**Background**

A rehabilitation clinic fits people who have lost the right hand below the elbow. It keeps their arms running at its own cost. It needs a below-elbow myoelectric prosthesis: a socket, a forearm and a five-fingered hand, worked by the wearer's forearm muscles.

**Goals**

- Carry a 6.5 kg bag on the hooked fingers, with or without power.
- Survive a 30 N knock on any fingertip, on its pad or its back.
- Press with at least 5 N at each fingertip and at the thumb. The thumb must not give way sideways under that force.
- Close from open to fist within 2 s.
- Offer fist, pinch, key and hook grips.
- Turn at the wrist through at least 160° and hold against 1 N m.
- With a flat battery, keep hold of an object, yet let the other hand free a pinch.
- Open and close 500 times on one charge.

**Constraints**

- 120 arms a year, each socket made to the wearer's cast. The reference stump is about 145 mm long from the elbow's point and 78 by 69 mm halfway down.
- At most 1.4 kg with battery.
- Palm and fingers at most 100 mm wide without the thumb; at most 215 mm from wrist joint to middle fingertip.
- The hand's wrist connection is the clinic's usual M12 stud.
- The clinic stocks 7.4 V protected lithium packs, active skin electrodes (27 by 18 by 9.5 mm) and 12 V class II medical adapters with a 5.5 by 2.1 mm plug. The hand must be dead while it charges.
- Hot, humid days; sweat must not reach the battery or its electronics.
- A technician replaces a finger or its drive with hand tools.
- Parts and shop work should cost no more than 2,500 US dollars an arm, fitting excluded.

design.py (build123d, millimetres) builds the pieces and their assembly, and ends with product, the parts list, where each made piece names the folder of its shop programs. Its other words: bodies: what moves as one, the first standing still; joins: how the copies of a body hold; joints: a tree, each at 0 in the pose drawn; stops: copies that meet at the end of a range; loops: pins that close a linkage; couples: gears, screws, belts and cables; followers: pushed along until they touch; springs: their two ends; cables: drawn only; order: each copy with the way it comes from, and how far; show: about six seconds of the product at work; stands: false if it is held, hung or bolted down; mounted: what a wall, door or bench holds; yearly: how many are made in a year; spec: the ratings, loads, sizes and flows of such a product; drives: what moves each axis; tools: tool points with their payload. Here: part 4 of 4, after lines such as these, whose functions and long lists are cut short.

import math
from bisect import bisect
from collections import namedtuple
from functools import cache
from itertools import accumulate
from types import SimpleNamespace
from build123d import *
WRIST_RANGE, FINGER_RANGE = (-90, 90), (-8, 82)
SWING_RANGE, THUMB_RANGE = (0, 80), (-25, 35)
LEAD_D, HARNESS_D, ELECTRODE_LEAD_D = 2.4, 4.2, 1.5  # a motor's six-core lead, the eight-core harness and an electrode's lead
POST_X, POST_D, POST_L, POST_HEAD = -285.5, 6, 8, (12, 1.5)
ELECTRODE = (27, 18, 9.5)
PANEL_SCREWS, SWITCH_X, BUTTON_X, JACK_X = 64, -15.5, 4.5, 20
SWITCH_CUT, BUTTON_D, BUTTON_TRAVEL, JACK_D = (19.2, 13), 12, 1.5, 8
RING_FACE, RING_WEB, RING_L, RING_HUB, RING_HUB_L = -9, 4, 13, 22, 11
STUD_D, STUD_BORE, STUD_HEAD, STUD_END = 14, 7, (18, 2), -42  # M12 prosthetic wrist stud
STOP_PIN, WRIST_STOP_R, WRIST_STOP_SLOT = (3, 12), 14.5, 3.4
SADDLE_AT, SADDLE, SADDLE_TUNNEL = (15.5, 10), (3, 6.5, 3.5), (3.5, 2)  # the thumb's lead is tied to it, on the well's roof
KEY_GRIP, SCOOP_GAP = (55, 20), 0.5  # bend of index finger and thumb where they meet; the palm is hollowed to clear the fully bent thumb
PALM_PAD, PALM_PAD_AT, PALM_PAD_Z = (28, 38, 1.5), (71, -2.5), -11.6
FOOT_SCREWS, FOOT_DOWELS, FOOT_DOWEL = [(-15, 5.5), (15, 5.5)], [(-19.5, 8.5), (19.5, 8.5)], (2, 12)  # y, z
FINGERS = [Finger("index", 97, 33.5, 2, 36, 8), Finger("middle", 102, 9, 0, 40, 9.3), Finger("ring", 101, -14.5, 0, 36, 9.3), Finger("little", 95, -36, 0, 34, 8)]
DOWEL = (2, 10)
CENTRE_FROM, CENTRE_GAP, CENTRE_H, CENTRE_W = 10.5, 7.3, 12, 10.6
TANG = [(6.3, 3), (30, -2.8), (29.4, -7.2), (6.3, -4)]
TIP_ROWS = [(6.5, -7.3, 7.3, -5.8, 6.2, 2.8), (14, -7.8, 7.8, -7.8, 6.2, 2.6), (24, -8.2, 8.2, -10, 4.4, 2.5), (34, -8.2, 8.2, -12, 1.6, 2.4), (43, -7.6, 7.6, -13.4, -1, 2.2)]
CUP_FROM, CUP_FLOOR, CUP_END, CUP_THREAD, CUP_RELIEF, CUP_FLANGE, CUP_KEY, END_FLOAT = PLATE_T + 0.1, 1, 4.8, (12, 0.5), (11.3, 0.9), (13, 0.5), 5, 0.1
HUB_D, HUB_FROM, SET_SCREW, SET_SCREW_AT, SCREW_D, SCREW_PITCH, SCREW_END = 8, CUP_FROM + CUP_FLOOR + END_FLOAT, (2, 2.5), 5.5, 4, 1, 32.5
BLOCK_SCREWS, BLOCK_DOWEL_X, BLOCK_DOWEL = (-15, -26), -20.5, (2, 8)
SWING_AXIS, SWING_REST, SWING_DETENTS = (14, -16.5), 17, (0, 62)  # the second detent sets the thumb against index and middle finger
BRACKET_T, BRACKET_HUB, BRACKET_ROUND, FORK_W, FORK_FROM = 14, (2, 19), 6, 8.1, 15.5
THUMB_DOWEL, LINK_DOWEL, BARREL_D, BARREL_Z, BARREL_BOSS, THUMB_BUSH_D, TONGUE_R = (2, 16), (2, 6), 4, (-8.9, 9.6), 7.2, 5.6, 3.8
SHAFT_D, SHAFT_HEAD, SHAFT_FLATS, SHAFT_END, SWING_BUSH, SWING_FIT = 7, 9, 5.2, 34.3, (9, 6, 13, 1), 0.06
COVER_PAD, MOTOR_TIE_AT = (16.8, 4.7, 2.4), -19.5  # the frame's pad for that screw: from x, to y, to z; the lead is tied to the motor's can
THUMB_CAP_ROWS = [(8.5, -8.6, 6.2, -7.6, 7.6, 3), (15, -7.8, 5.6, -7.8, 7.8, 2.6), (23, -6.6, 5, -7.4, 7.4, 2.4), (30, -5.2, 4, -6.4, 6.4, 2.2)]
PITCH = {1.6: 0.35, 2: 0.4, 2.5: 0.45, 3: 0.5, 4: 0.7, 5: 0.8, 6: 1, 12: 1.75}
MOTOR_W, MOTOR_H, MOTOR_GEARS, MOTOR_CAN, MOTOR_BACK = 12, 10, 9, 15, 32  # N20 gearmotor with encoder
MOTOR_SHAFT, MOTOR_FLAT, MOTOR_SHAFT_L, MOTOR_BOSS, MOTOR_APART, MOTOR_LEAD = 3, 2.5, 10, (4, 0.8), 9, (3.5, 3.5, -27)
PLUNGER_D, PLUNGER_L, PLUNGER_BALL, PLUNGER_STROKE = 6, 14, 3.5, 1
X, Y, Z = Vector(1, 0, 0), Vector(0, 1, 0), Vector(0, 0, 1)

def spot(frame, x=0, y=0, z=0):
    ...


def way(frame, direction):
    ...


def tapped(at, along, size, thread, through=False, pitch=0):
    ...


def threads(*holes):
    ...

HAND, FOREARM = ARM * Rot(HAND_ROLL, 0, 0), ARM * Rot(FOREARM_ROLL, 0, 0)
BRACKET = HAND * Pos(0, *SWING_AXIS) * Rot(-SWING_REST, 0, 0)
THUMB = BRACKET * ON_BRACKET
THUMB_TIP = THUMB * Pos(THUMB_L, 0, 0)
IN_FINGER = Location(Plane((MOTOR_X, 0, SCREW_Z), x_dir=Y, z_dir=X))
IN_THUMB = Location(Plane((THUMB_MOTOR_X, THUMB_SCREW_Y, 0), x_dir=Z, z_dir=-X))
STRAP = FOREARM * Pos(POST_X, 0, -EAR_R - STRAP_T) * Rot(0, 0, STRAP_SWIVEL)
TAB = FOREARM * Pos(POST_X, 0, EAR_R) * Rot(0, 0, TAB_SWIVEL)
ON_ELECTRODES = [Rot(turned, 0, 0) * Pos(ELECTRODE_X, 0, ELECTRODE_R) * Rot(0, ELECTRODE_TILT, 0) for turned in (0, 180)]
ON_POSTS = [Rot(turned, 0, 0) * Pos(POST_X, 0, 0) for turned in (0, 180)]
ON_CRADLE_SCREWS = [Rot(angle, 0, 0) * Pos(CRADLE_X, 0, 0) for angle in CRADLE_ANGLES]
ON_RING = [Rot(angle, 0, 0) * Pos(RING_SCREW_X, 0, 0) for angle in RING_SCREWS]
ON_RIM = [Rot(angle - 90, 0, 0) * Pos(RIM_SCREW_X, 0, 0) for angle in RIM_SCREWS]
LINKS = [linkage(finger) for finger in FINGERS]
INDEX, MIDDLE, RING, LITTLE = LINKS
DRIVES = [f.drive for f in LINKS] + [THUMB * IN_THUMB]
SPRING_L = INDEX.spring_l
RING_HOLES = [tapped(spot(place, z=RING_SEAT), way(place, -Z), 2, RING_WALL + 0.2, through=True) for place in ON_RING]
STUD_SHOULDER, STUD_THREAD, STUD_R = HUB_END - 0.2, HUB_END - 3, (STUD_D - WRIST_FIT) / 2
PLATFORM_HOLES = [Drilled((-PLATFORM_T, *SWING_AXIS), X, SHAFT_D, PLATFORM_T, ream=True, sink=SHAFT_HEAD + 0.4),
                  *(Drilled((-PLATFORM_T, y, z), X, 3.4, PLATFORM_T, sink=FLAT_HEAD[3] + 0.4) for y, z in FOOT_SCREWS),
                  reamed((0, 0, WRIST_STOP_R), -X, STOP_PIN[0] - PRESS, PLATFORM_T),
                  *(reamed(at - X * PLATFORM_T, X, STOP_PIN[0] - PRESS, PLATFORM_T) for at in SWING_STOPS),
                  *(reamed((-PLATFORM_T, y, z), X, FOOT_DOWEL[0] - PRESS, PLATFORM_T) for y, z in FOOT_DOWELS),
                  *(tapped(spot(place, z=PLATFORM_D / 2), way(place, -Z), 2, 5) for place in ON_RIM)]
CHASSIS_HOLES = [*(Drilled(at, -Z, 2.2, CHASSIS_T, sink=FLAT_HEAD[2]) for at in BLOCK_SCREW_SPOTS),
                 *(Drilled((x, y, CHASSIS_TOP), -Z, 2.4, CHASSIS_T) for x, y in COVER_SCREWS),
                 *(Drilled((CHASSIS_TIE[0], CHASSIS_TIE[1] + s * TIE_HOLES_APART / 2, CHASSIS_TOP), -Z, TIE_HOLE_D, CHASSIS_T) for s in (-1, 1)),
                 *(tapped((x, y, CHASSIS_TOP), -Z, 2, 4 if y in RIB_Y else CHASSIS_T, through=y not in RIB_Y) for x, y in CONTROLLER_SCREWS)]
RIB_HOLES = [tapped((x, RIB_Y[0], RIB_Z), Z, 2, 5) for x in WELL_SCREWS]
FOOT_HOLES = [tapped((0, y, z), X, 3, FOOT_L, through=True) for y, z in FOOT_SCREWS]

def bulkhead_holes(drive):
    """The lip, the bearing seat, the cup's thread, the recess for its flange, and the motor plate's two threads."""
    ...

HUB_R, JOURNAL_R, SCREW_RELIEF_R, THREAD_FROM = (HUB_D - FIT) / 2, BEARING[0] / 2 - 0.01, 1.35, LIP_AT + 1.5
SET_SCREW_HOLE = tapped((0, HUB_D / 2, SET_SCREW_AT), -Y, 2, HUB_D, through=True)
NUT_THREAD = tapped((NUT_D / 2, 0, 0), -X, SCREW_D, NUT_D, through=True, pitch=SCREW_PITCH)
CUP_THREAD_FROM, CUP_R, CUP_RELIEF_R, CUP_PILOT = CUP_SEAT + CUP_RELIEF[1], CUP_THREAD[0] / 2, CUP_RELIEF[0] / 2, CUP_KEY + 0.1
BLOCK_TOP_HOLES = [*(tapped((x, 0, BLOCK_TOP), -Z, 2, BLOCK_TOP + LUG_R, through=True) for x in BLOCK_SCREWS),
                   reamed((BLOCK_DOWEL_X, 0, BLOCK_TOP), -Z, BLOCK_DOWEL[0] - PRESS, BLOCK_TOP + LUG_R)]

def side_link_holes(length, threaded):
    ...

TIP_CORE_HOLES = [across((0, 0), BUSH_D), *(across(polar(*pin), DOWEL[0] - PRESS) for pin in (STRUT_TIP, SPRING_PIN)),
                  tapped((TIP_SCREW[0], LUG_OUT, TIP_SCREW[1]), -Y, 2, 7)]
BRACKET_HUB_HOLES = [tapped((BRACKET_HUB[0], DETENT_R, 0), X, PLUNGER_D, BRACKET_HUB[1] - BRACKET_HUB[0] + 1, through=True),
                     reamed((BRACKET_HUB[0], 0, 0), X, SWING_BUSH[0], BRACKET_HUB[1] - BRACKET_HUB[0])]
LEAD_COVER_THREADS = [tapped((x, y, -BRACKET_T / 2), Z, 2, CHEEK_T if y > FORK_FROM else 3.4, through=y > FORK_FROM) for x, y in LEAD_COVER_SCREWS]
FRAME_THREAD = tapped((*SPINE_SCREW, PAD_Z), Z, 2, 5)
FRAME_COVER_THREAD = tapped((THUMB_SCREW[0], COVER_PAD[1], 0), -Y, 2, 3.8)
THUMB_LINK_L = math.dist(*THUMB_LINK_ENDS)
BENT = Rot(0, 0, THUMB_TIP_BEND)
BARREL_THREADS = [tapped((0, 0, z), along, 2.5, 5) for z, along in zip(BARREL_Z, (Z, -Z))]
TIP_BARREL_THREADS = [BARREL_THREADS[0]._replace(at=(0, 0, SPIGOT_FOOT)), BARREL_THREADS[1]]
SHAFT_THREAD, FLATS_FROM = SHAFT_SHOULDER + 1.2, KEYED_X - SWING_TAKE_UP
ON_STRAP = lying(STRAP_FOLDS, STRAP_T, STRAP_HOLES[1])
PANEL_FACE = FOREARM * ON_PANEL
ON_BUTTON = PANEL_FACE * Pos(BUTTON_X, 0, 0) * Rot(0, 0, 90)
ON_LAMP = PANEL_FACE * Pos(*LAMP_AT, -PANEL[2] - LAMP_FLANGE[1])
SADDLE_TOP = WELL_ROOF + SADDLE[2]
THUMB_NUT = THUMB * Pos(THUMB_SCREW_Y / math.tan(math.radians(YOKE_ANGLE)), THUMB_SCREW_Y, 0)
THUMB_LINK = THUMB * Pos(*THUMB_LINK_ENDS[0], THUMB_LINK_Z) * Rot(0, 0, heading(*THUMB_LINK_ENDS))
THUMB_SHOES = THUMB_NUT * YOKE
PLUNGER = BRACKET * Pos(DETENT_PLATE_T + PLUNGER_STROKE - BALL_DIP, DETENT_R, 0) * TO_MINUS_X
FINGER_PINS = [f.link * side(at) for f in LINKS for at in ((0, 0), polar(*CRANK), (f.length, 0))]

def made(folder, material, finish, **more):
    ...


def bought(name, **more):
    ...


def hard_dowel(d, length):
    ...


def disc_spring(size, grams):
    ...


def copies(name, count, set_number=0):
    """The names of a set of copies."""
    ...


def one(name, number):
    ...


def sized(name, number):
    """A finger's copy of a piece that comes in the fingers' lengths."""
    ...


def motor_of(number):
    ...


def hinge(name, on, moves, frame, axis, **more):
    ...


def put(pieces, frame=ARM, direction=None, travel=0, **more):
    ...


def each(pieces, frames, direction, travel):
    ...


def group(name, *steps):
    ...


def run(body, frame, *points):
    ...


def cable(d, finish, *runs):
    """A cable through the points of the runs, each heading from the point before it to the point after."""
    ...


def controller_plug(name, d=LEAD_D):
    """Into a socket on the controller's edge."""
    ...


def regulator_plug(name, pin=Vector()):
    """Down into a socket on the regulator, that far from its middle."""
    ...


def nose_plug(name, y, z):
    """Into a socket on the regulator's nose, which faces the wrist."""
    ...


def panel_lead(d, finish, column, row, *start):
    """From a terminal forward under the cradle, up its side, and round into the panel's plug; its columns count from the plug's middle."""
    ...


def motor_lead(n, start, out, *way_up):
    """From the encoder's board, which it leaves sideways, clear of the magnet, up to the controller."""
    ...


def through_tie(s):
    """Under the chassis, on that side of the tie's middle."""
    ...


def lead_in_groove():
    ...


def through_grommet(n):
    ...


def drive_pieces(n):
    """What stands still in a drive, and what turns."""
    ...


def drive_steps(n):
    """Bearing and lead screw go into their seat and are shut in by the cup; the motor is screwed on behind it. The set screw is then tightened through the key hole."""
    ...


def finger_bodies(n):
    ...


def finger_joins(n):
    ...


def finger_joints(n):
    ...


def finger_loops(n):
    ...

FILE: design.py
def finger_steps(n):
    f = LINKS[n]
    dowels, pulls, pins = copies("Finger dowel", 3, n), copies("Drive link", 2, n), FINGER_PINS[3 * n:3 * n + 3]
    from_both_sides = lambda pair: [put(pair[0], f.base, Y, 10), put(pair[1], f.base, -Y, 10)]
    return group(f.name, put(one("Knuckle block", n)), put(one("Block dowel", n), f.base, Z, 10), *from_both_sides(copies("Knuckle bush", 2, n)), *drive_steps(n),
                 group(f"{f.name} nut", put(one("Drive nut", n)), *from_both_sides(pulls)), put(f"@{f.name} nut", f.base, X, 30),  # the turning screw draws it on
                 group(f"{f.name} strut", put(sized("Strut", n)), put(copies("Strut sleeve", 2, n), f.base, -Y, 10)), put(f"@{f.name} strut", f.base, X, 15), put(dowels[0], f.base, Y, 15),
                 put(sized("Centre piece", n), path=[way(f.strut, 13 * X), way(f.link, 25 * X)]), put(one("Return spring", n), f.spring, X, 25),
                 put([one("Spring anchor", n), *copies("Link sleeve", 2, n)], f.base, Y, 15),
                 group(f"{f.name} tip", put(one("Tip core", n)), put(one("Fingertip", n), f.tip, X, 30),  # moulded on
                       *from_both_sides(copies("Tip bush", 2, n)), put([dowels[2], one("Tip screw", n)], f.base, Y, 15)),
                 put(f"@{f.name} tip", f.tip, X, 20), put(dowels[1], f.base, Y, 15),
                 *from_both_sides([sized("Side link", n), sized("Tapped link", n)]), put(copies("Link screw", 2, n), f.base, Y, 20),
                 put(one("Crank spacer", n), f.base, -Z, 15), put(copies("Pivot pin", 3, n), f.base, Y, 20), *each(copies("Pin clip", 3, n), pins, -X, 6))


FOUR = range(4)
STEEL, FREE_STEEL, PIN_STEEL, ALUMINIUM, BRONZE = "stainless steel 304", "stainless steel 303", "stainless steel 420", "aluminium 6061-T6", "phosphor bronze"
HARD_STRIP, HARD_ALUMINIUM = "stainless spring steel 301", "aluminium 7075-T6"
BLACK, LEATHER = "#20232c plastic", "#5e2a2c leather"
MOTOR_THREADS = [{"male": False, "d": 1.6, "pitch": PITCH[1.6], "from": [s * MOTOR_APART / 2, 0, 0], "to": [s * MOTOR_APART / 2, 0, -1.5]} for s in (-1, 1)]
GEARMOTOR = "micro metal gear motor N20 high power, 6 V, {}:1, {} rpm, {} N mm and 1.6 A at stall, encoder"
FINGER_MOTOR, THUMB_MOTOR = GEARMOTOR.format(50, 625, 84), GEARMOTOR.format(75, 410, 108)
BALL_PLUNGER, PUSH_BUTTON = "ball plunger M6 x 14, slot, stainless steel, heavy spring, 19 to 28 N", "panel push button 12 mm, momentary, flush, 2 A"
THRUST_BEARING = "miniature thrust ball bearing F5-11M, 5 x 11 x 4.5, grooved washers, 0.9 kN static"
CABLE_TIE = bought("miniature nylon cable tie, 2.5 wide and 100 long, drawn shut round a flat bundle", material="pa66", finish="natural white nylon", grams=0.3)
LENGTHS = sorted({f.length for f in FINGERS})
HOOK_KG, KNOCK = 6.5, 30  # a bag in the hooked fingers; newtons on a fingertip


def male(d, start, end, pitch=0):
    return [{"male": True, "d": d, "pitch": pitch or PITCH[d], "from": [0, 0, start], "to": [0, 0, end]}]


product = {
    "name": "Below-elbow myoelectric prosthesis",
    "yearly": 120,
    "pieces": {
        "Forearm shell": made("forearm_shell", "PA12", "#c48a55 paint"),
        "Inner socket": made("inner_socket", "PA12", "#d5d7e2 plastic"),
        "Collar seal": bought("ORING 78x3"),
        "Lead grommet": bought("rubber grommet for a 4 mm hole, 2 mm panel, bore 1.2 for a 1.5 mm lead", material="rubber EPDM", finish="black rubber", grams=0.1, flexible=True),
        "Electrode": bought("active EMG electrode 27 x 18 x 9.5, 6 V, 5 mA, with lead", finish="grey plastic", material="ABS", grams=4.5),
        "Electrode pad": made("electrode_pad", "foam", "black foam"),
        "Screw post": bought("binding post M4 x 8, slotted head 12, stainless steel", finish="stainless steel", material="stainless steel 316", grams=1.9,
                             threads=threads(tapped((0, 0, -POST_L), Z, 4, POST_L + POST_HEAD[1]))),
        "Post cap": made("post_cap", "foam", "white foam"),
        "Buckle tab": made("buckle_tab", "leather", LEATHER),
        "Keeper": made("keeper", "leather", LEATHER),
        "Buckle": bought("roller buckle 32 mm", finish="nickel", material="mild steel", grams=9),
        "Strap": made("strap", "leather", LEATHER),
        "Strap washer": bought("ISO7089 M4"), "Tab screw": bought("ISO7045 M4x6"), "Strap screw": bought("ISO7045 M4x6"),
        "Strap spacer": bought("plastic washer M6, 6.4 x 12 x 1, thin, nylon", finish="white plastic", material="PA6", grams=0.09),
        "Marker screw": bought("ISO7045 M3x5"), "Marker nut": bought("ISO4035 M3"),
        "Battery cradle": made("battery_cradle", "PA12", "white plastic"),
        "Nose insert": bought("INSERT M3x5"), "Nose screw": bought("ISO7045 M3x8"),
        "Cradle insert": bought("INSERT M4x5"), "Shell screw": bought("ISO7380 M4x8", finish="stainless steel"),
        "Battery": bought("lithium-ion pack 2S 7.4 V 2200 mAh with protection board and thermistor", finish="blue plastic", material="lithium cell", grams=100),
        "Battery pad": made("battery_pad", "foam", "black foam"),
        "Battery lid": made("battery_lid", "PA12", "white plastic"),
        "Regulator board": made("regulator_board", "FR4", "green"),
        "Regulator insert": bought("INSERT M2x4"), "Regulator screw": bought("ISO7045 M2x10"),
        "Switch panel": made("switch_panel", "PA12", BLACK),
        "Panel insert": bought("INSERT M2x4"), "Panel screw": bought("ISO7045 M2x6"),
        "Main switch": bought("SWITCH rocker"), "Charging socket": bought("JACK 5.5x2.1"), "Socket nut": bought("ISO4035 M8x1"),
        "Charge lamp": bought("LED 3 mm, red and green, two leads, 2 V, 20 mA", finish="white plastic", material="resin", grams=0.15),
        "Button body": bought(PUSH_BUTTON, material=STEEL, finish="stainless steel", grams=5.0, threads=[{"male": True, "d": BUTTON_D, "pitch": 0.75, "from": [0, 0, 0], "to": [0, 0, -12]}]),
        "Grip button": bought(PUSH_BUTTON, material=STEEL, finish="stainless steel", grams=0.8),
        "Button nut": bought(PUSH_BUTTON, material="nickel brass", finish="nickel", grams=1.1, threads=[{"male": False, "d": BUTTON_D, "pitch": 0.75, "from": [0, 0, -2], "to": [0, 0, -5]}]),

        "Wrist ring": made("wrist_ring", ALUMINIUM, "aluminium", threads=threads(*RING_HOLES)), "Ring screw": bought("ISO10642 M2x6"),
        "Wrist bush": made("wrist_bush", BRONZE, "bronze"),
        "Friction washer": made("friction_washer", "acetal (POM)", "white plastic"),
        "Wrist band": made("wrist_band", "silicone", "#d2b9a8 rubber"),
        "Wrist platform": made("wrist_platform", ALUMINIUM, "aluminium", threads=threads(*PLATFORM_HOLES)),
        "Wrist stud": made("wrist_stud", FREE_STEEL, "stainless steel", threads=male(12, STUD_END, STUD_THREAD)),
        "Wrist shim": bought("shim ring 12 x 18 x 1, steel, DIN 988", finish="steel", material="steel strip, cold rolled", grams=1.11),
        "Wrist disc spring": disc_spring("C, 25 x 12.2 x 0.7, 600 N", 2.05), "Wrist nut": bought("ISO7040 M12"),
        "Wrist stop pin": hard_dowel(*STOP_PIN), "Swing stop pin": hard_dowel(*STOP_PIN),

        "Chassis": made("chassis", ALUMINIUM, "aluminium", threads=threads(*CHASSIS_HOLES, *RIB_HOLES, *FOOT_HOLES)),
        "Chassis screw": bought("ISO10642 M3x14"), "Chassis dowel": hard_dowel(*FOOT_DOWEL),
        "Controller board": made("controller_board", "FR4", "green"),
        "Board spacer": bought("round spacer M2 x 2, bore 2.2, outside 4, nylon", finish="white plastic", material="PA6", grams=0.02),
        "Controller screw": bought("ISO7045 M2x6"),
        "Finger lead tie": CABLE_TIE, "Thumb lead tie": CABLE_TIE, "Thumb motor tie": CABLE_TIE,
        "Back cover": made("back_cover", "PA12", BLACK),
        "Knuckle cover": made("knuckle_cover", "PA12", BLACK),
        "Palm cover": made("palm_cover", "PA12", BLACK),
        "Thumb well": made("thumb_well", "PA12", BLACK), "Well screw": bought("ISO7045 M2x6"),
        "Palm pad": made("palm_pad", "rubber", "black rubber"),
        "Cover insert": bought("INSERT M2x4"), "Cover screw": bought("ISO7045 M2x10"), "Rim screw": bought("ISO10642 M2x6"),

        "Finger motor": bought(FINGER_MOTOR, finish="steel", material="mild steel", grams=10.5, threads=MOTOR_THREADS),
        "Finger motor shaft": bought(FINGER_MOTOR, finish="steel", material="mild steel", grams=1.5),
        "Thumb motor": bought(THUMB_MOTOR, finish="steel", material="mild steel", grams=10.5, threads=MOTOR_THREADS),
        "Thumb motor shaft": bought(THUMB_MOTOR, finish="steel", material="mild steel", grams=1.5),
        "Motor plate": made("motor_plate", HARD_STRIP, "stainless steel"),
        "Motor screw": bought("countersunk screw ISO 7046 M1.6 x 3", finish="stainless steel", material="stainless steel", grams=0.06, threads=male(1.6, -0.7, -3)),
        "Plate screw": bought("ISO4762 M2x6"),
        "Lead screw": made("lead_screw", FREE_STEEL, "stainless steel", threads=threads(SET_SCREW_HOLE) + male(SCREW_D, THREAD_FROM, SCREW_END, SCREW_PITCH)),
        "Set screw": bought("ISO4026 M2x2.5"),
        "Bearing cup": made("bearing_cup", BRONZE, "bronze", threads=male(CUP_THREAD[0], CUP_THREAD_FROM, CUP_END, CUP_THREAD[1])),
        "Bearing shaft washer": bought(THRUST_BEARING, finish="ground steel", material="bearing steel 100Cr6", grams=0.7),
        "Bearing race": bought(THRUST_BEARING, finish="ground steel", material="bearing steel 100Cr6", grams=1.1),
        "Drive nut": made("drive_nut", BRONZE, "bronze", threads=threads(NUT_THREAD)),

        "Knuckle block": made("knuckle_block", ALUMINIUM, "aluminium", threads=threads(*BLOCK_TOP_HOLES, *bulkhead_holes(IN_FINGER))),
        "Block screw": bought("ISO10642 M2x6"), "Block dowel": hard_dowel(*BLOCK_DOWEL),
        "Knuckle bush": made("finger_bush", BRONZE, "bronze"), "Tip bush": made("finger_bush", BRONZE, "bronze"),
        "Drive link": made("drive_link", STEEL, "stainless steel"),
        "Crank spacer": made("crank_spacer", BRONZE, "bronze"),
        **{f"Side link {n}": made(f"side_link_{n}", STEEL, "stainless steel") for n in LENGTHS},
        **{f"Tapped link {n}": made(f"tapped_link_{n}", STEEL, "stainless steel", threads=threads(*side_link_holes(n, True))) for n in LENGTHS},
        **{f"Centre piece {n}": made(f"centre_piece_{n}", "PA12", BLACK) for n in LENGTHS},
        **{f"Strut {n}": made(f"strut_{n}", HARD_STRIP, "stainless steel") for n in LENGTHS},
        "Strut sleeve": made("strut_sleeve", BRONZE, "bronze"),
        "Link screw": bought("ISO7045 M2x16"), "Link sleeve": made("link_sleeve", FREE_STEEL, "stainless steel"),
        "Pivot pin": made("pivot_pin", PIN_STEEL, "stainless steel"),
        "Pin clip": bought("DIN6799 1.9", finish="stainless steel"), "Finger dowel": hard_dowel(*DOWEL), "Spring anchor": hard_dowel(*DOWEL),
        "Return spring": made("return_spring", STEEL, "stainless steel"),
        "Tip core": made("tip_core", ALUMINIUM, "aluminium", threads=threads(*TIP_CORE_HOLES)),
        "Fingertip": made("fingertip", "silicone", "#20232c rubber"),
        "Tip screw": bought("ISO4762 M2x6", finish="stainless steel"),

        "Thumb shaft": made("thumb_shaft", FREE_STEEL, "stainless steel", threads=male(5, SHAFT_THREAD, SHAFT_END)),
        "Detent plate": made("detent_plate", HARD_STRIP, "stainless steel"), "Keyed washer": made("keyed_washer", HARD_STRIP, "stainless steel"),
        "Thumb bracket": made("thumb_bracket", HARD_ALUMINIUM, "aluminium", threads=threads(*BRACKET_HUB_HOLES, *LEAD_COVER_THREADS)),
        "Lead cover": made("lead_cover", "PA12", BLACK), "Lead cover screw": bought("ISO7045 M2x4", finish="stainless steel"),
        "Swing bush": made("swing_bush", BRONZE, "bronze"),
        "Swing disc spring": disc_spring("A, 14 x 7.2 x 0.8, 797 N", 0.71), "Swing washer": made("swing_washer", FREE_STEEL, "stainless steel"), "Swing nut": bought("ISO7040 M5"),
        "Ball plunger": bought(BALL_PLUNGER, finish="stainless steel", material=FREE_STEEL, grams=2.36, threads=male(PLUNGER_D, -PLUNGER_L, 0)),
        "Plunger ball": bought(BALL_PLUNGER, finish="stainless steel", material="stainless steel 420, hardened", grams=0.175),
        "Thumb bush": made("thumb_bush", BRONZE, "bronze"),
        "Yoke shoe": made("yoke_shoe", FREE_STEEL, "stainless steel"), "Wear plate": made("wear_plate", HARD_STRIP, "stainless steel"),
        "Thumb frame": made("thumb_frame", HARD_ALUMINIUM, "aluminium", threads=threads(FRAME_THREAD, FRAME_COVER_THREAD, *bulkhead_holes(IN_THUMB))),
        "Thumb spine": made("thumb_spine", HARD_STRIP, "stainless steel"), "Spine screw": bought("ISO10642 M2x6"),
        "Thumb pivot": made("thumb_pivot", FREE_STEEL, "stainless steel", threads=threads(*BARREL_THREADS)),
        "Thumb tip pivot": made("thumb_tip_pivot", FREE_STEEL, "stainless steel", threads=threads(*TIP_BARREL_THREADS)),
        "Pivot screw": bought("ISO7380 M2.5x5", finish="stainless steel"),
        "Upper thumb cover": made("upper_thumb_cover", "PA12", BLACK),
        "Lower thumb cover": made("lower_thumb_cover", "PA12", BLACK), "Thumb cover screw": bought("ISO7045 M2x6", finish="stainless steel"),
        "Thumb link": made("thumb_link", STEEL, "stainless steel"), "Link bush": made("link_bush", BRONZE, "bronze"), "Link dowel": hard_dowel(*LINK_DOWEL),
        "Thumb dowel": bought("grooved pin 2 x 16, half-length taper grooves, stainless steel A1, ISO 8745", finish="stainless steel", material=FREE_STEEL, grams=0.39),
        "Thumb tip": made("thumb_tip", "PA12", BLACK),
        "Thumb cap": made("thumb_cap", "silicone", "#20232c rubber"),
    },
    "bodies": {
        "forearm": ["Forearm shell-1"],
        "grip button": ["Grip button-1"],
        "hand": ["Wrist platform-1", "Wrist stud-1", *copies("Wrist shim", 2), *copies("Wrist disc spring", 2), "Wrist nut-1", "Wrist stop pin-1", *copies("Swing stop pin", 2), "Chassis-1",
                 *copies("Chassis dowel", 2), *copies("Chassis screw", 2), "Controller board-1", *copies("Board spacer", 4), *copies("Controller screw", 4), "Back cover-1", "Knuckle cover-1", "Palm cover-1",
                 "Thumb well-1", *copies("Well screw", 2), "Palm pad-1", *copies("Cover insert", 4), *copies("Cover screw", 4), *copies("Rim screw", 4), *copies("Knuckle block", 4), *copies("Block screw", 8),
                 *copies("Block dowel", 4), *copies("Knuckle bush", 8), *copies("Finger dowel", 12)[::3], *(piece for n in FOUR for piece in drive_pieces(n)[0]),
                 "Thumb shaft-1", "Detent plate-1", "Keyed washer-1", *copies("Swing disc spring", 2), "Swing washer-1", "Swing nut-1", "Finger lead tie-1", "Thumb lead tie-1"],
        **{name: pieces for n in FOUR for name, pieces in finger_bodies(n).items()},
        "thumb bracket": ["Thumb bracket-1", *copies("Swing bush", 2), "Ball plunger-1", *copies("Thumb bush", 2), "Link dowel-1", "Wear plate-1", "Lead cover-1", *copies("Lead cover screw", 2)],
        "detent ball": ["Plunger ball-1"],
        "thumb": ["Thumb frame-1", "Thumb spine-1", "Spine screw-1", "Thumb pivot-1", "Thumb tip pivot-1", *copies("Pivot screw", 4), "Upper thumb cover-1", "Lower thumb cover-1", "Thumb cover screw-1",
                  "Thumb motor tie-1", *drive_pieces(4)[0]],
        "thumb screw": drive_pieces(4)[1],
        "thumb nut": ["Drive nut-5"],
        "thumb shoes": copies("Yoke shoe", 2),
        "thumb link": ["Thumb link-1", *copies("Link bush", 2)],
        "thumb tip": ["Thumb tip-1", "Thumb cap-1", "Thumb dowel-1"],
    },
    "joins": [
        ["Wrist bush-1", "Wrist ring-1", "press"],
        ["Wrist band-1", "Forearm shell-1", "press"],  # stretched on by hand
        ["Keeper-1", "Buckle tab-1", "sew"], *([pad, "Battery-1", "glue"] for pad in copies("Battery pad", 2)), ["Main switch-1", "Switch panel-1", "snap"],
        *([one("Electrode pad", n), one("Electrode", n), "glue"] for n in range(2)), *([one("Post cap", n), one("Screw post", n), "glue"] for n in range(2)),
        *([grommet, "Inner socket-1", "snap"] for grommet in copies("Lead grommet", 2)), ["Charge lamp-1", "Switch panel-1", "glue"],
        ["Finger lead tie-1", "Chassis-1", "tie"], ["Thumb lead tie-1", "Thumb well-1", "tie"], ["Thumb motor tie-1", "Thumb motor-1", "tie"],
        *([pin, "Wrist platform-1", "press"] for pin in ["Wrist stud-1", "Wrist stop pin-1", *copies("Swing stop pin", 2), *copies("Chassis dowel", 2), "Thumb shaft-1"]), ["Palm pad-1", "Palm cover-1", "glue"],
        *(join for n in FOUR for join in finger_joins(n)),
        *([piece, "Thumb bracket-1", "press"] for piece in [*copies("Swing bush", 2), *copies("Thumb bush", 2), "Link dowel-1"]),
        ["Thumb dowel-1", "Thumb tip-1", "press"], *([bush, "Thumb link-1", "press"] for bush in copies("Link bush", 2)),
        ["Thumb cap-1", "Thumb tip-1", "press"],  # stretched over the peg's barbs by hand
        # The knurled inserts are melted in with a hot tip
        *([insert, "Battery cradle-1", "press"] for insert in copies("Cradle insert", 2) + copies("Regulator insert", 4)), *([insert, "Forearm shell-1", "press"] for insert in copies("Panel insert", 2)),
        *([insert, "Inner socket-1", "press"] for insert in copies("Nose insert", 2)),
        *([insert, cover, "press"] for n, cover in enumerate(("Back cover-1", "Knuckle cover-1")) for insert in copies("Cover insert", 2, n)),
    ],
    "joints": [
        hinge("wrist", "forearm", "hand", HAND * Pos(RING_FACE, 0, 0), X, range=WRIST_RANGE, holds_by=["Friction washer-1", "Wrist platform-1"]),
        *(joint for n in FOUR for joint in finger_joints(n)),
        {"name": "grip button", "type": "slide", "on": "forearm", "moves": "grip button", "at": ON_BUTTON.position, "axis": way(ON_BUTTON, -Z), "range": [0, BUTTON_TRAVEL]},
        # The ball marks the thumb's two places with 0.25 N m; the disc springs' friction holds it there, and anywhere between
        hinge("thumb swing", "hand", "thumb bracket", BRACKET * Pos(sum(BRACKET_HUB) / 2, 0, 0), -X, range=SWING_RANGE, holds_by=["Swing bush-1", "Detent plate-1"]),
        {"name": "detent", "type": "slide", "on": "thumb bracket", "moves": "detent ball", "at": PLUNGER.position, "axis": way(PLUNGER, -Z), "range": [0, PLUNGER_STROKE]},
        hinge("thumb bend", "thumb bracket", "thumb", THUMB, -Z, range=THUMB_RANGE),  # it clears the palm over its whole range, at any swing
        hinge("thumb tip joint", "thumb", "thumb tip", THUMB_TIP, -Z),
        hinge("thumb link", "thumb bracket", "thumb link", THUMB_LINK, -Z),
        hinge("thumb screw", "thumb", "thumb screw", DRIVES[4], Z),
        {"name": "thumb nut", "type": "slide", "on": "thumb", "moves": "thumb nut", "at": THUMB_NUT.position, "axis": way(THUMB, X)},
        {"name": "thumb shoes", "type": "slide", "on": "thumb bracket", "moves": "thumb shoes", "at": THUMB_SHOES.position, "axis": way(THUMB_SHOES, X)},
    ],
    "stops": [*({"joint": "wrist", "at": end, "between": ["Wrist stop pin-1", "Wrist ring-1"]} for end in WRIST_RANGE),
              *({"joint": "thumb swing", "at": end, "between": ["Thumb bracket-1", pin]} for end, pin in zip(SWING_RANGE, copies("Swing stop pin", 2))),
              *({"joint": f"{f.name} knuckle", "at": FINGER_RANGE[0], "between": [one("Knuckle block", n), one("Drive link", 2 * n)]} for n, f in enumerate(FINGERS)),
              {"joint": "thumb bend", "at": THUMB_RANGE[0], "between": ["Thumb bracket-1", "Lower thumb cover-1"]}],
    "loops": [
        *(loop for n in FOUR for loop in finger_loops(n)),
        {"between": ["thumb link", "thumb tip"], "at": spot(THUMB_LINK, THUMB_LINK_L), "axis": way(THUMB, Z)},
        {"between": ["thumb shoes", "thumb nut"], "at": THUMB_NUT.position, "axis": way(THUMB, Z)},
    ],
    "couples": [{"follows": f"{name} screw", "drive": f"{name} nut", "ratio": 360 / SCREW_PITCH, "between": [one("Lead screw", n), one("Drive nut", n)]}
                for n, name in enumerate([*(f.name for f in FINGERS), "thumb"])],
    "followers": [{"joint": "detent", "between": ["Plunger ball-1", "Detent plate-1"], "toward": -1}],
    "springs": [{"copy": one("Return spring", n), "from": [f.name, f.spring.position], "to": [f"{f.name} tip", spot(f.spring, SPRING_L)]} for n, f in enumerate(LINKS)],
    # Rated is half the motor's stall torque, for the second that a grip takes; peak is its stall through driver, shunt and lead, at 1.45 A. The greased screw gives 2.5 N for each N mm.
    # Both are those of the open finger, where the load asks most: the crank gives 27 % more in mid stroke, and 15 % less in a full fist
    "drives": [*({"joint": f"{f.name} knuckle", "by": motor_of(n), "rated": 0.74, "peak": 1.34, "speed": 66} for n, f in enumerate(LINKS)),
               {"joint": "thumb bend", "by": motor_of(4), "rated": 0.88, "peak": 1.6, "speed": 45}],
    "tools": [{"on": "Palm pad-1", "at": spot(HAND, *PALM_PAD_AT, PALM_PAD_Z), "payload_kg": HOOK_KG},  # it hangs in the hooked fingers, on the locked screws and not on the motors
              {"on": "Fingertip-2", "at": spot(MIDDLE.tip, TIP_ROWS[-2][0], 0, TIP_ROWS[-2][3]), "payload_kg": 0.6},
              {"on": "Thumb cap-1", "at": spot(THUMB_TIP * BENT, *THUMB_CAP_ROWS[-2][:2]), "payload_kg": 0.6}],
    # Rails: the pack gives 7.4 V and 5 A. Through a 5 A fuse and the main switch, which is also the stop, it feeds the regulator's step-down converter, 6 V and 5 A.
    # The 6 V rail feeds both electrodes (5 mA each), and through the harness (two AWG 24 cores a pole, 4 A) the controller, which makes 3.3 V and 0.8 A for its processor and the encoders.
    # Each motor has a 3 A bridge, which sleeps until the processor wakes it and chops at 1.5 A by itself: index U2, middle U3, ring U4, little U5, thumb U6. The processor holds the sum under 4 A.
    # Each six-core lead carries a motor on two AWG 26 cores and 2 A contacts, and its encoder's supply and two channels. The counts are saved after each move, and checked on the opening stops.
    # The harness's other four cores carry both electrodes, their own ground, and the pack's divided voltage, which the grip button shorts.
    # The harness is wired in reverse: pins 1 to 8 of the controller's J1 (6 V twice, ground twice, the electrodes' ground, flexor, extensor, the pack's voltage) go to pins 8 to 1 of the regulator's J5.
    # There is no brake: the lead screws lock themselves. So the buzzer warns at 6.8 V, and from 6.5 V the hand only opens, well before the pack cuts out.
    # Without power, the wearer's other hand frees a pinch by swinging the thumb aside.
    # The charging socket takes a 12 V class II medical adapter, through a fuse and a diode, to the regulator's 1 A charger, which the pack's thermistor stops when it is hot or frozen.
    # While the adapter is plugged in, the converter is off, and with it motors and electrodes. The charge lamp then runs on the adapter, behind its fuse, through two more cores of the panel's plug:
    # red (3 mA) while the charger's status output is low, green (2 mA) when the pack is full, dark with no adapter or a blown fuse.
    # The electrode on the back of the forearm lies over the extensors and goes to J4, which opens the hand; the other lies over the flexors and goes to J3, which closes it.
    "cables": [
        motor_lead(0, MOTOR_LEAD, Y, (29.5, 34, 8.3), (35.5, 33.3, 10.7), (45, 32.5, 12.3), (51.5, 29, 15)),
        motor_lead(1, (-5.5, 3.5, -26.5), Vector(-1, 1, -0.4), (29, -0.8, 7), *through_tie(1), (14.5, 0.8, 8.7), (11.3, 6.8, 11.8), (14, 12.8, 14.7)),
        motor_lead(2, (5.5, 3.5, -26.5), Vector(1, 1, -0.3), (28.6, -4.7, 7), *through_tie(-1), (14.5, -6.2, 8.7), (11.3, -12, 11.8), (14, -17.6, 14.7)),
        motor_lead(3, MOTOR_LEAD, Y, (27.5, -33.5, 10), (33, -35, 13.5), (44.5, -37, 13.5), (51, -34.5, 15)),

        # The thumb's lead is tied to its motor, clamped under the bracket and tied on the well. Between the first two it lies in a slack bow round the pivot, inside the fork, for the bend;
        # between the last two it runs under the hood into a loop in the heel of the palm, for the swing. Every way is open at one side, so that it is laid in with its plug on.
        cable(LEAD_D, "black rubber", run("thumb", DRIVES[4], (0, 5.6, -26.5), *((0, (MOTOR_H + LEAD_D) / 2, MOTOR_TIE_AT + z) for z in (-2.5, 2.5))),
              run("thumb", THUMB, (35, 1, -2), (30, 4.2, -0.5), (25.5, 4.4, 3.2), (20, 3.9, 4.6), (15, 3.9, 3.3), (9.5, 3.8, 1), (5, 4.1, 0.6)),
              run("thumb bracket", BRACKET, (17, 35.4, 1.2), (12.4, 31.4, 1), (9.2, 23.5, -2.4), *lead_in_groove()),
              run("hand", HAND, (24, 18, -24.3), (28.5, 13, -24.8), (29.7, 6.5, -22.3), (28.5, 0.5, -19), (26.5, -7, -17.3), (22, -13, -13.5), (17, -11.5, -7.5), (15.5, -4, -3.3),
                  *((SADDLE_AT[0], SADDLE_AT[1] + y, SADDLE_TOP + LEAD_D / 2) for y in (-4, 4)), (16, 20.5, -2), (18, 26.5, 2), (22, 29.5, 8.5), (29, 30.3, 12.3), (35.2, 28.7, 14.7)), controller_plug("thumb")),
        # The harness lies in a loop round the wrist nut, so that the hand turns, and comes 100 mm off to be unplugged. Its contacts go into their housing once it is through the stud.
        cable(HARNESS_D, "grey rubber", nose_plug("harness", 0, HARNESS_D / 2)[::-1],
              run("forearm", FOREARM, (-38, 12, 14), (-31, 21, 6), (-28, 23, -10), (-28, 12, -22), (-28, -4, -24), (-35, -17, -21), (-48, -21, -18), (-58, -17, -14), (-61, -9, -8), (-56, -2, -2)),
              run("hand", HAND, (STUD_END - 1, 0, 0), (STUD_END + 4, 0, 0), (-8, 0, 0), (-2, 0, 0), (6, -1, 3), (14, -2, 12)), controller_plug("harness", HARNESS_D)),
        *(cable(d, colour, run("forearm", FOREARM * Pos(0, 2 * s, 0), (-137, 0, 1), (-141, 0, 1), (-148, 0, 4), (-152, 0, 13), (-151, 0, 27), (-143.5, 0, 31)), regulator_plug("battery", 4 * s * Y))
          for s, d, colour in ((1, 1.7, "red rubber"), (0, 1.2, "yellow rubber"), (-1, 1.7, "black rubber"))),
        *(lead for row, s, colour in ((0, -1, "black rubber"), (1, 1, "red rubber")) for lead in (
            panel_lead(1.7, "red rubber", 1.5, row, run("forearm", PANEL_FACE * Pos(SWITCH_X + 3.5 * s, 0, 0), (0, 0, -16), (3, 5, -16.5 - 1.5 * row)),
                       run("forearm", FOREARM * Pos(0, 0, 2.5 * row), (-96, -17, -22), (-78, -21, -21))),
            panel_lead(1.2, "white rubber", 0.5, row, run("forearm", ON_BUTTON, (2.5 * s, 0, -21), (2.5 * s + 2, -6, -21 - row)), run("forearm", FOREARM * Pos(0, 0, 2 * row), (-76, -15, -17))),
            panel_lead(1.2, "green rubber", -0.5, row, run("forearm", ON_LAMP * Pos(-1.25 * s, 0, 0), (0, 0, -3), (0, 0, -6), (3, 2.5, -10.5)), run("forearm", FOREARM * Pos(-2 * row, 0, row), (-72, -14.5, -21.5))),
            panel_lead(1.4, colour, -1.5, row, run("forearm", PANEL_FACE * Pos(JACK_X - 1.2 * s, 0, 0), (0, 0, -12), (0.5, 3.5, -16)), run("forearm", FOREARM * Pos(-2 * row, 0, row), (-70.5, -11, -19))))),
        # Each electrode's lead is drawn through its grommet before its contacts go into their housing, and is plugged in before the insert goes into the shell.
        cable(ELECTRODE_LEAD_D, "grey rubber", run("forearm", FOREARM * ON_ELECTRODES[0], (ELECTRODE[0] / 2, 0, 8), (20, 0, 7.5)), run("forearm", FOREARM, (-175, -4.5, 34)), through_grommet(0),
              run("forearm", FOREARM, (-147, -11, 32), (-137.5, -13.5, 31)), regulator_plug("extensor")),
        cable(ELECTRODE_LEAD_D, "grey rubber", run("forearm", FOREARM * ON_ELECTRODES[1], (ELECTRODE[0] / 2, 0, 8), (20, 0, 7.5)), run("forearm", FOREARM, (-175, 4.5, -34)), through_grommet(1),
              run("forearm", FOREARM, (-150.5, 10, -26.5), (-148, 14, -12), (-149, 15, 10), (-148.5, 14.5, 25), (-143, 13.8, 31), (-136, 13.5, 30)), regulator_plug("flexor")),
    ],
    # Screws in metal threads, the bearing cups, the ball plunger and the swing nut get a drop of medium thread locker
    "order": [
        put("Forearm shell-1"),
        *(put(insert, PANEL_FACE, Z, 10) for insert in copies("Panel insert", 2)),
        group("cradle", put("Battery cradle-1"), *each(copies("Cradle insert", 2), [FOREARM * place for place in ON_CRADLE_SCREWS], Z, 10), put(copies("Regulator insert", 4), FOREARM, Z, 10),
              put("Battery-1", FOREARM, Z, 30), put(copies("Battery pad", 2), FOREARM, Z, 10), put("Battery lid-1", FOREARM, Z, 10), put("Regulator board-1", FOREARM, Z, 10),
              put(copies("Regulator screw", 4), FOREARM, Z, 15)),
        group("insert", put("Inner socket-1"), put(copies("Nose insert", 2), FOREARM, X, 10), put(copies("Lead grommet", 2), FOREARM, -X, 6), put("Collar seal-1", FOREARM, X, 25),
              *each(copies("Electrode", 2), [FOREARM * place for place in ON_ELECTRODES], Z, 15),
              *each(copies("Electrode pad", 2), [FOREARM * place for place in ON_ELECTRODES], Z, 5), put("@cradle", FOREARM, X, 20), put(copies("Nose screw", 2), FOREARM, X, 12)),
        put("@insert", FOREARM, -X, 270), *(put(one("Screw post", n), path=[way(FOREARM * place, -25 * Z), way(FOREARM, -70 * X)]) for n, place in enumerate(ON_POSTS)),
        *each(copies("Shell screw", 2), [FOREARM * place for place in ON_CRADLE_SCREWS], Z, 12),
        # The panel's plug goes forward through its window; it and then the harness are plugged in through the open wrist.
        group("panel", put("Switch panel-1"), put("Main switch-1", PANEL_FACE, Z, 20), put(["Button body-1", "Grip button-1"], PANEL_FACE, Z, 25),
              put("Button nut-1", PANEL_FACE, -Z, 25), put("Charging socket-1", PANEL_FACE, Z, 20), put("Socket nut-1", PANEL_FACE, -Z, 15), put("Charge lamp-1", PANEL_FACE, -Z, 10)),
        put("@panel", PANEL_FACE, Z, 25), put(copies("Panel screw", 2), PANEL_FACE, Z, 10),
        group("hand", put("Wrist platform-1"), put("Wrist stud-1", HAND, X, 45), put("Wrist stop pin-1", HAND, X, 15),
              put(["Thumb shaft-1", *copies("Swing stop pin", 2), *copies("Chassis dowel", 2)], HAND, -X, 45), put("Detent plate-1", HAND, X, 40),
              group("bracket", put("Thumb bracket-1"), put("Swing bush-1", BRACKET, -X, 10), put("Swing bush-2", BRACKET, X, 10), put("Thumb bush-1", THUMB, Z, 10),
                    put("Thumb bush-2", THUMB, -Z, 10), put("Link dowel-1", THUMB, Z, 10), put("Wear plate-1", THUMB, Z, 5)),
              put("@bracket", HAND, X, 40), *each(["Keyed washer-1", *copies("Swing disc spring", 2), "Swing washer-1", "Swing nut-1"], [HAND] * 5, X, 15),
              put(["Ball plunger-1", "Plunger ball-1"], HAND, X, 25),
              group("thumb nut", put("Drive nut-5"), put("Yoke shoe-1", THUMB, Z, 6), put("Yoke shoe-2", THUMB, -Z, 6)), put("@thumb nut", THUMB_SHOES, X, 10),
              group("thumb drive", put("Thumb frame-1"), *drive_steps(4), put("Thumb motor tie-1", in_place="tied")), put("@thumb drive", THUMB, X, 25),  # the turning screw draws it into its nut
              put("Thumb pivot-1", THUMB, Z, 25), put("Thumb spine-1", THUMB, -Z, 10), put("Spine screw-1", THUMB, -Z, 10),
              put("Lower thumb cover-1", path=[way(THUMB, -1.8 * Z), way(THUMB, 80 * X)]), put("Pivot screw-2", THUMB, -Z, 10), put("Thumb cover screw-1", THUMB, Y, 12),
              put("Thumb tip pivot-1", THUMB, Z, 25), put("Pivot screw-4", THUMB, -Z, 10),
              group("thumb tip", put("Thumb tip-1"), put("Thumb dowel-1", THUMB, -Z, 20), put("Thumb cap-1", THUMB_TIP * BENT, X, 20)), put("@thumb tip", THUMB, Z, 25),
              group("thumb link", put("Thumb link-1"), put(copies("Link bush", 2), THUMB, -Z, 5)), put("@thumb link", THUMB, Z, 10),
              put("Upper thumb cover-1", THUMB, Z, 15), put(["Pivot screw-1", "Pivot screw-3"], THUMB, Z, 10),
              put("Lead cover-1", BRACKET, -Z, 5), put(copies("Lead cover screw", 2), BRACKET, -Z, 8),
              group("palm", put("Chassis-1"), *(step for n in FOUR for step in (finger_steps(n), put(f"@{FINGERS[n].name}", HAND, -Z, 30))), put(copies("Block screw", 8), HAND, Z, 10),
                    put("Thumb well-1", HAND, -Z, 20), put(copies("Well screw", 2), HAND, -Z, 15), put("Finger lead tie-1", in_place="tied"),
                    put(copies("Board spacer", 4), HAND, Z, 10), put("Controller board-1", HAND, Z, 10), put(copies("Controller screw", 4), HAND, Z, 12)),
              put("@palm", path=[way(HAND, 5 * X), way(HAND, 50 * Z)]), put(copies("Chassis screw", 2), HAND, -X, 20), put("Thumb lead tie-1", in_place="tied"),
              group("back", put("Back cover-1"), put(copies("Cover insert", 2), HAND, -Z, 20)), put("@back", HAND, Z, 35),
              group("knuckles", put("Knuckle cover-1"), put(copies("Cover insert", 2, 1), HAND, -Z, 20)), put("@knuckles", HAND, Z, 30),
              put("Palm cover-1", HAND, -Z, 50), put("Palm pad-1", HAND, -Z, 5), put(copies("Cover screw", 4), HAND, -Z, 30),
              *each(copies("Rim screw", 4), [HAND * place for place in ON_RIM], Z, 10),
              put("Wrist band-1", HAND, -X, 45),  # it is rolled forward over the hand until the ring is screwed in
              group("wrist ring", put("Wrist ring-1"), put("Wrist bush-1", HAND, -X, 15), put("Friction washer-1", HAND, X, 5)), put("@wrist ring", HAND, -X, 40),
              *each(["Wrist shim-1", *copies("Wrist disc spring", 2), "Wrist shim-2", "Wrist nut-1"], [HAND] * 5, -X, 25)),
        put("@hand", HAND, X, 50), *each(copies("Ring screw", 6), [HAND * place for place in ON_RING], Z, 10),
        # The tab is folded round the buckle's bar, and the keeper sewn shut round it
        group("tab", put("Buckle tab-1"), put("Buckle-1", along="Buckle tab-1"), put("Keeper-1", along="Buckle tab-1")), put("@tab", TAB, Z, 10),
        put("Strap washer-1", TAB, Z, 5), put("Tab screw-1", TAB, Z, 15),
        group("strap", put("Strap-1"), put("Marker screw-1", STRAP * ON_STRAP, -Z, 10), put("Marker nut-1", STRAP * ON_STRAP, Z, 10)), put("@strap", STRAP, -Z, 5),
        put("Strap spacer-1", STRAP, -Z, 5), put("Strap washer-2", STRAP, -Z, 5), put("Strap screw-1", STRAP, -Z, 12),
        *(put(one("Post cap", n), path=[way(FOREARM * place, -25 * Z), way(FOREARM, -70 * X)]) for n, place in enumerate(ON_POSTS)),
    ],
    "show": [{"move": {"wrist": 75}, "seconds": 1}, {"move": {"thumb swing": SWING_DETENTS[1], "thumb bend": -20}, "seconds": 1},
             {"move": {**{f"{f.name} knuckle": 45 for f in FINGERS}, "thumb bend": 12}, "seconds": 1.2}, {"move": {"ring knuckle": 82, "little knuckle": 82}, "seconds": 0.8},
             {"move": {**{f"{f.name} knuckle": 0 for f in FINGERS}, "thumb bend": 0}, "seconds": 1}, {"move": {"thumb swing": 0, "wrist": 0}, "seconds": 0.8},
             {"move": {f"{f.name} knuckle": KEY_GRIP[0] for f in FINGERS}, "seconds": 0.9}, {"move": {"thumb bend": KEY_GRIP[1] - 1}, "seconds": 0.6}],
    "stands": False,
    "mounted": ["Inner socket-1"],
    "spec": {"grams": 1090, "volts": 7.4,
             "loads": [*({"on": "Tip core-2", "newtons": KNOCK, "way": way(MIDDLE.tip, s * Z), "at": spot(MIDDLE.tip, x, 0, z)} for s, (x, z) in ((1, TANG[2]), (-1, TANG[1]))),  # on its pad, on its back
                       {"on": "Centre piece 40-1", "newtons": round(9.81 * HOOK_KG / len(FINGERS)), "way": way(MIDDLE.link, Z), "at": spot(MIDDLE.link, MIDDLE.length / 2, 0, -CENTRE_H / 2)}]},
}
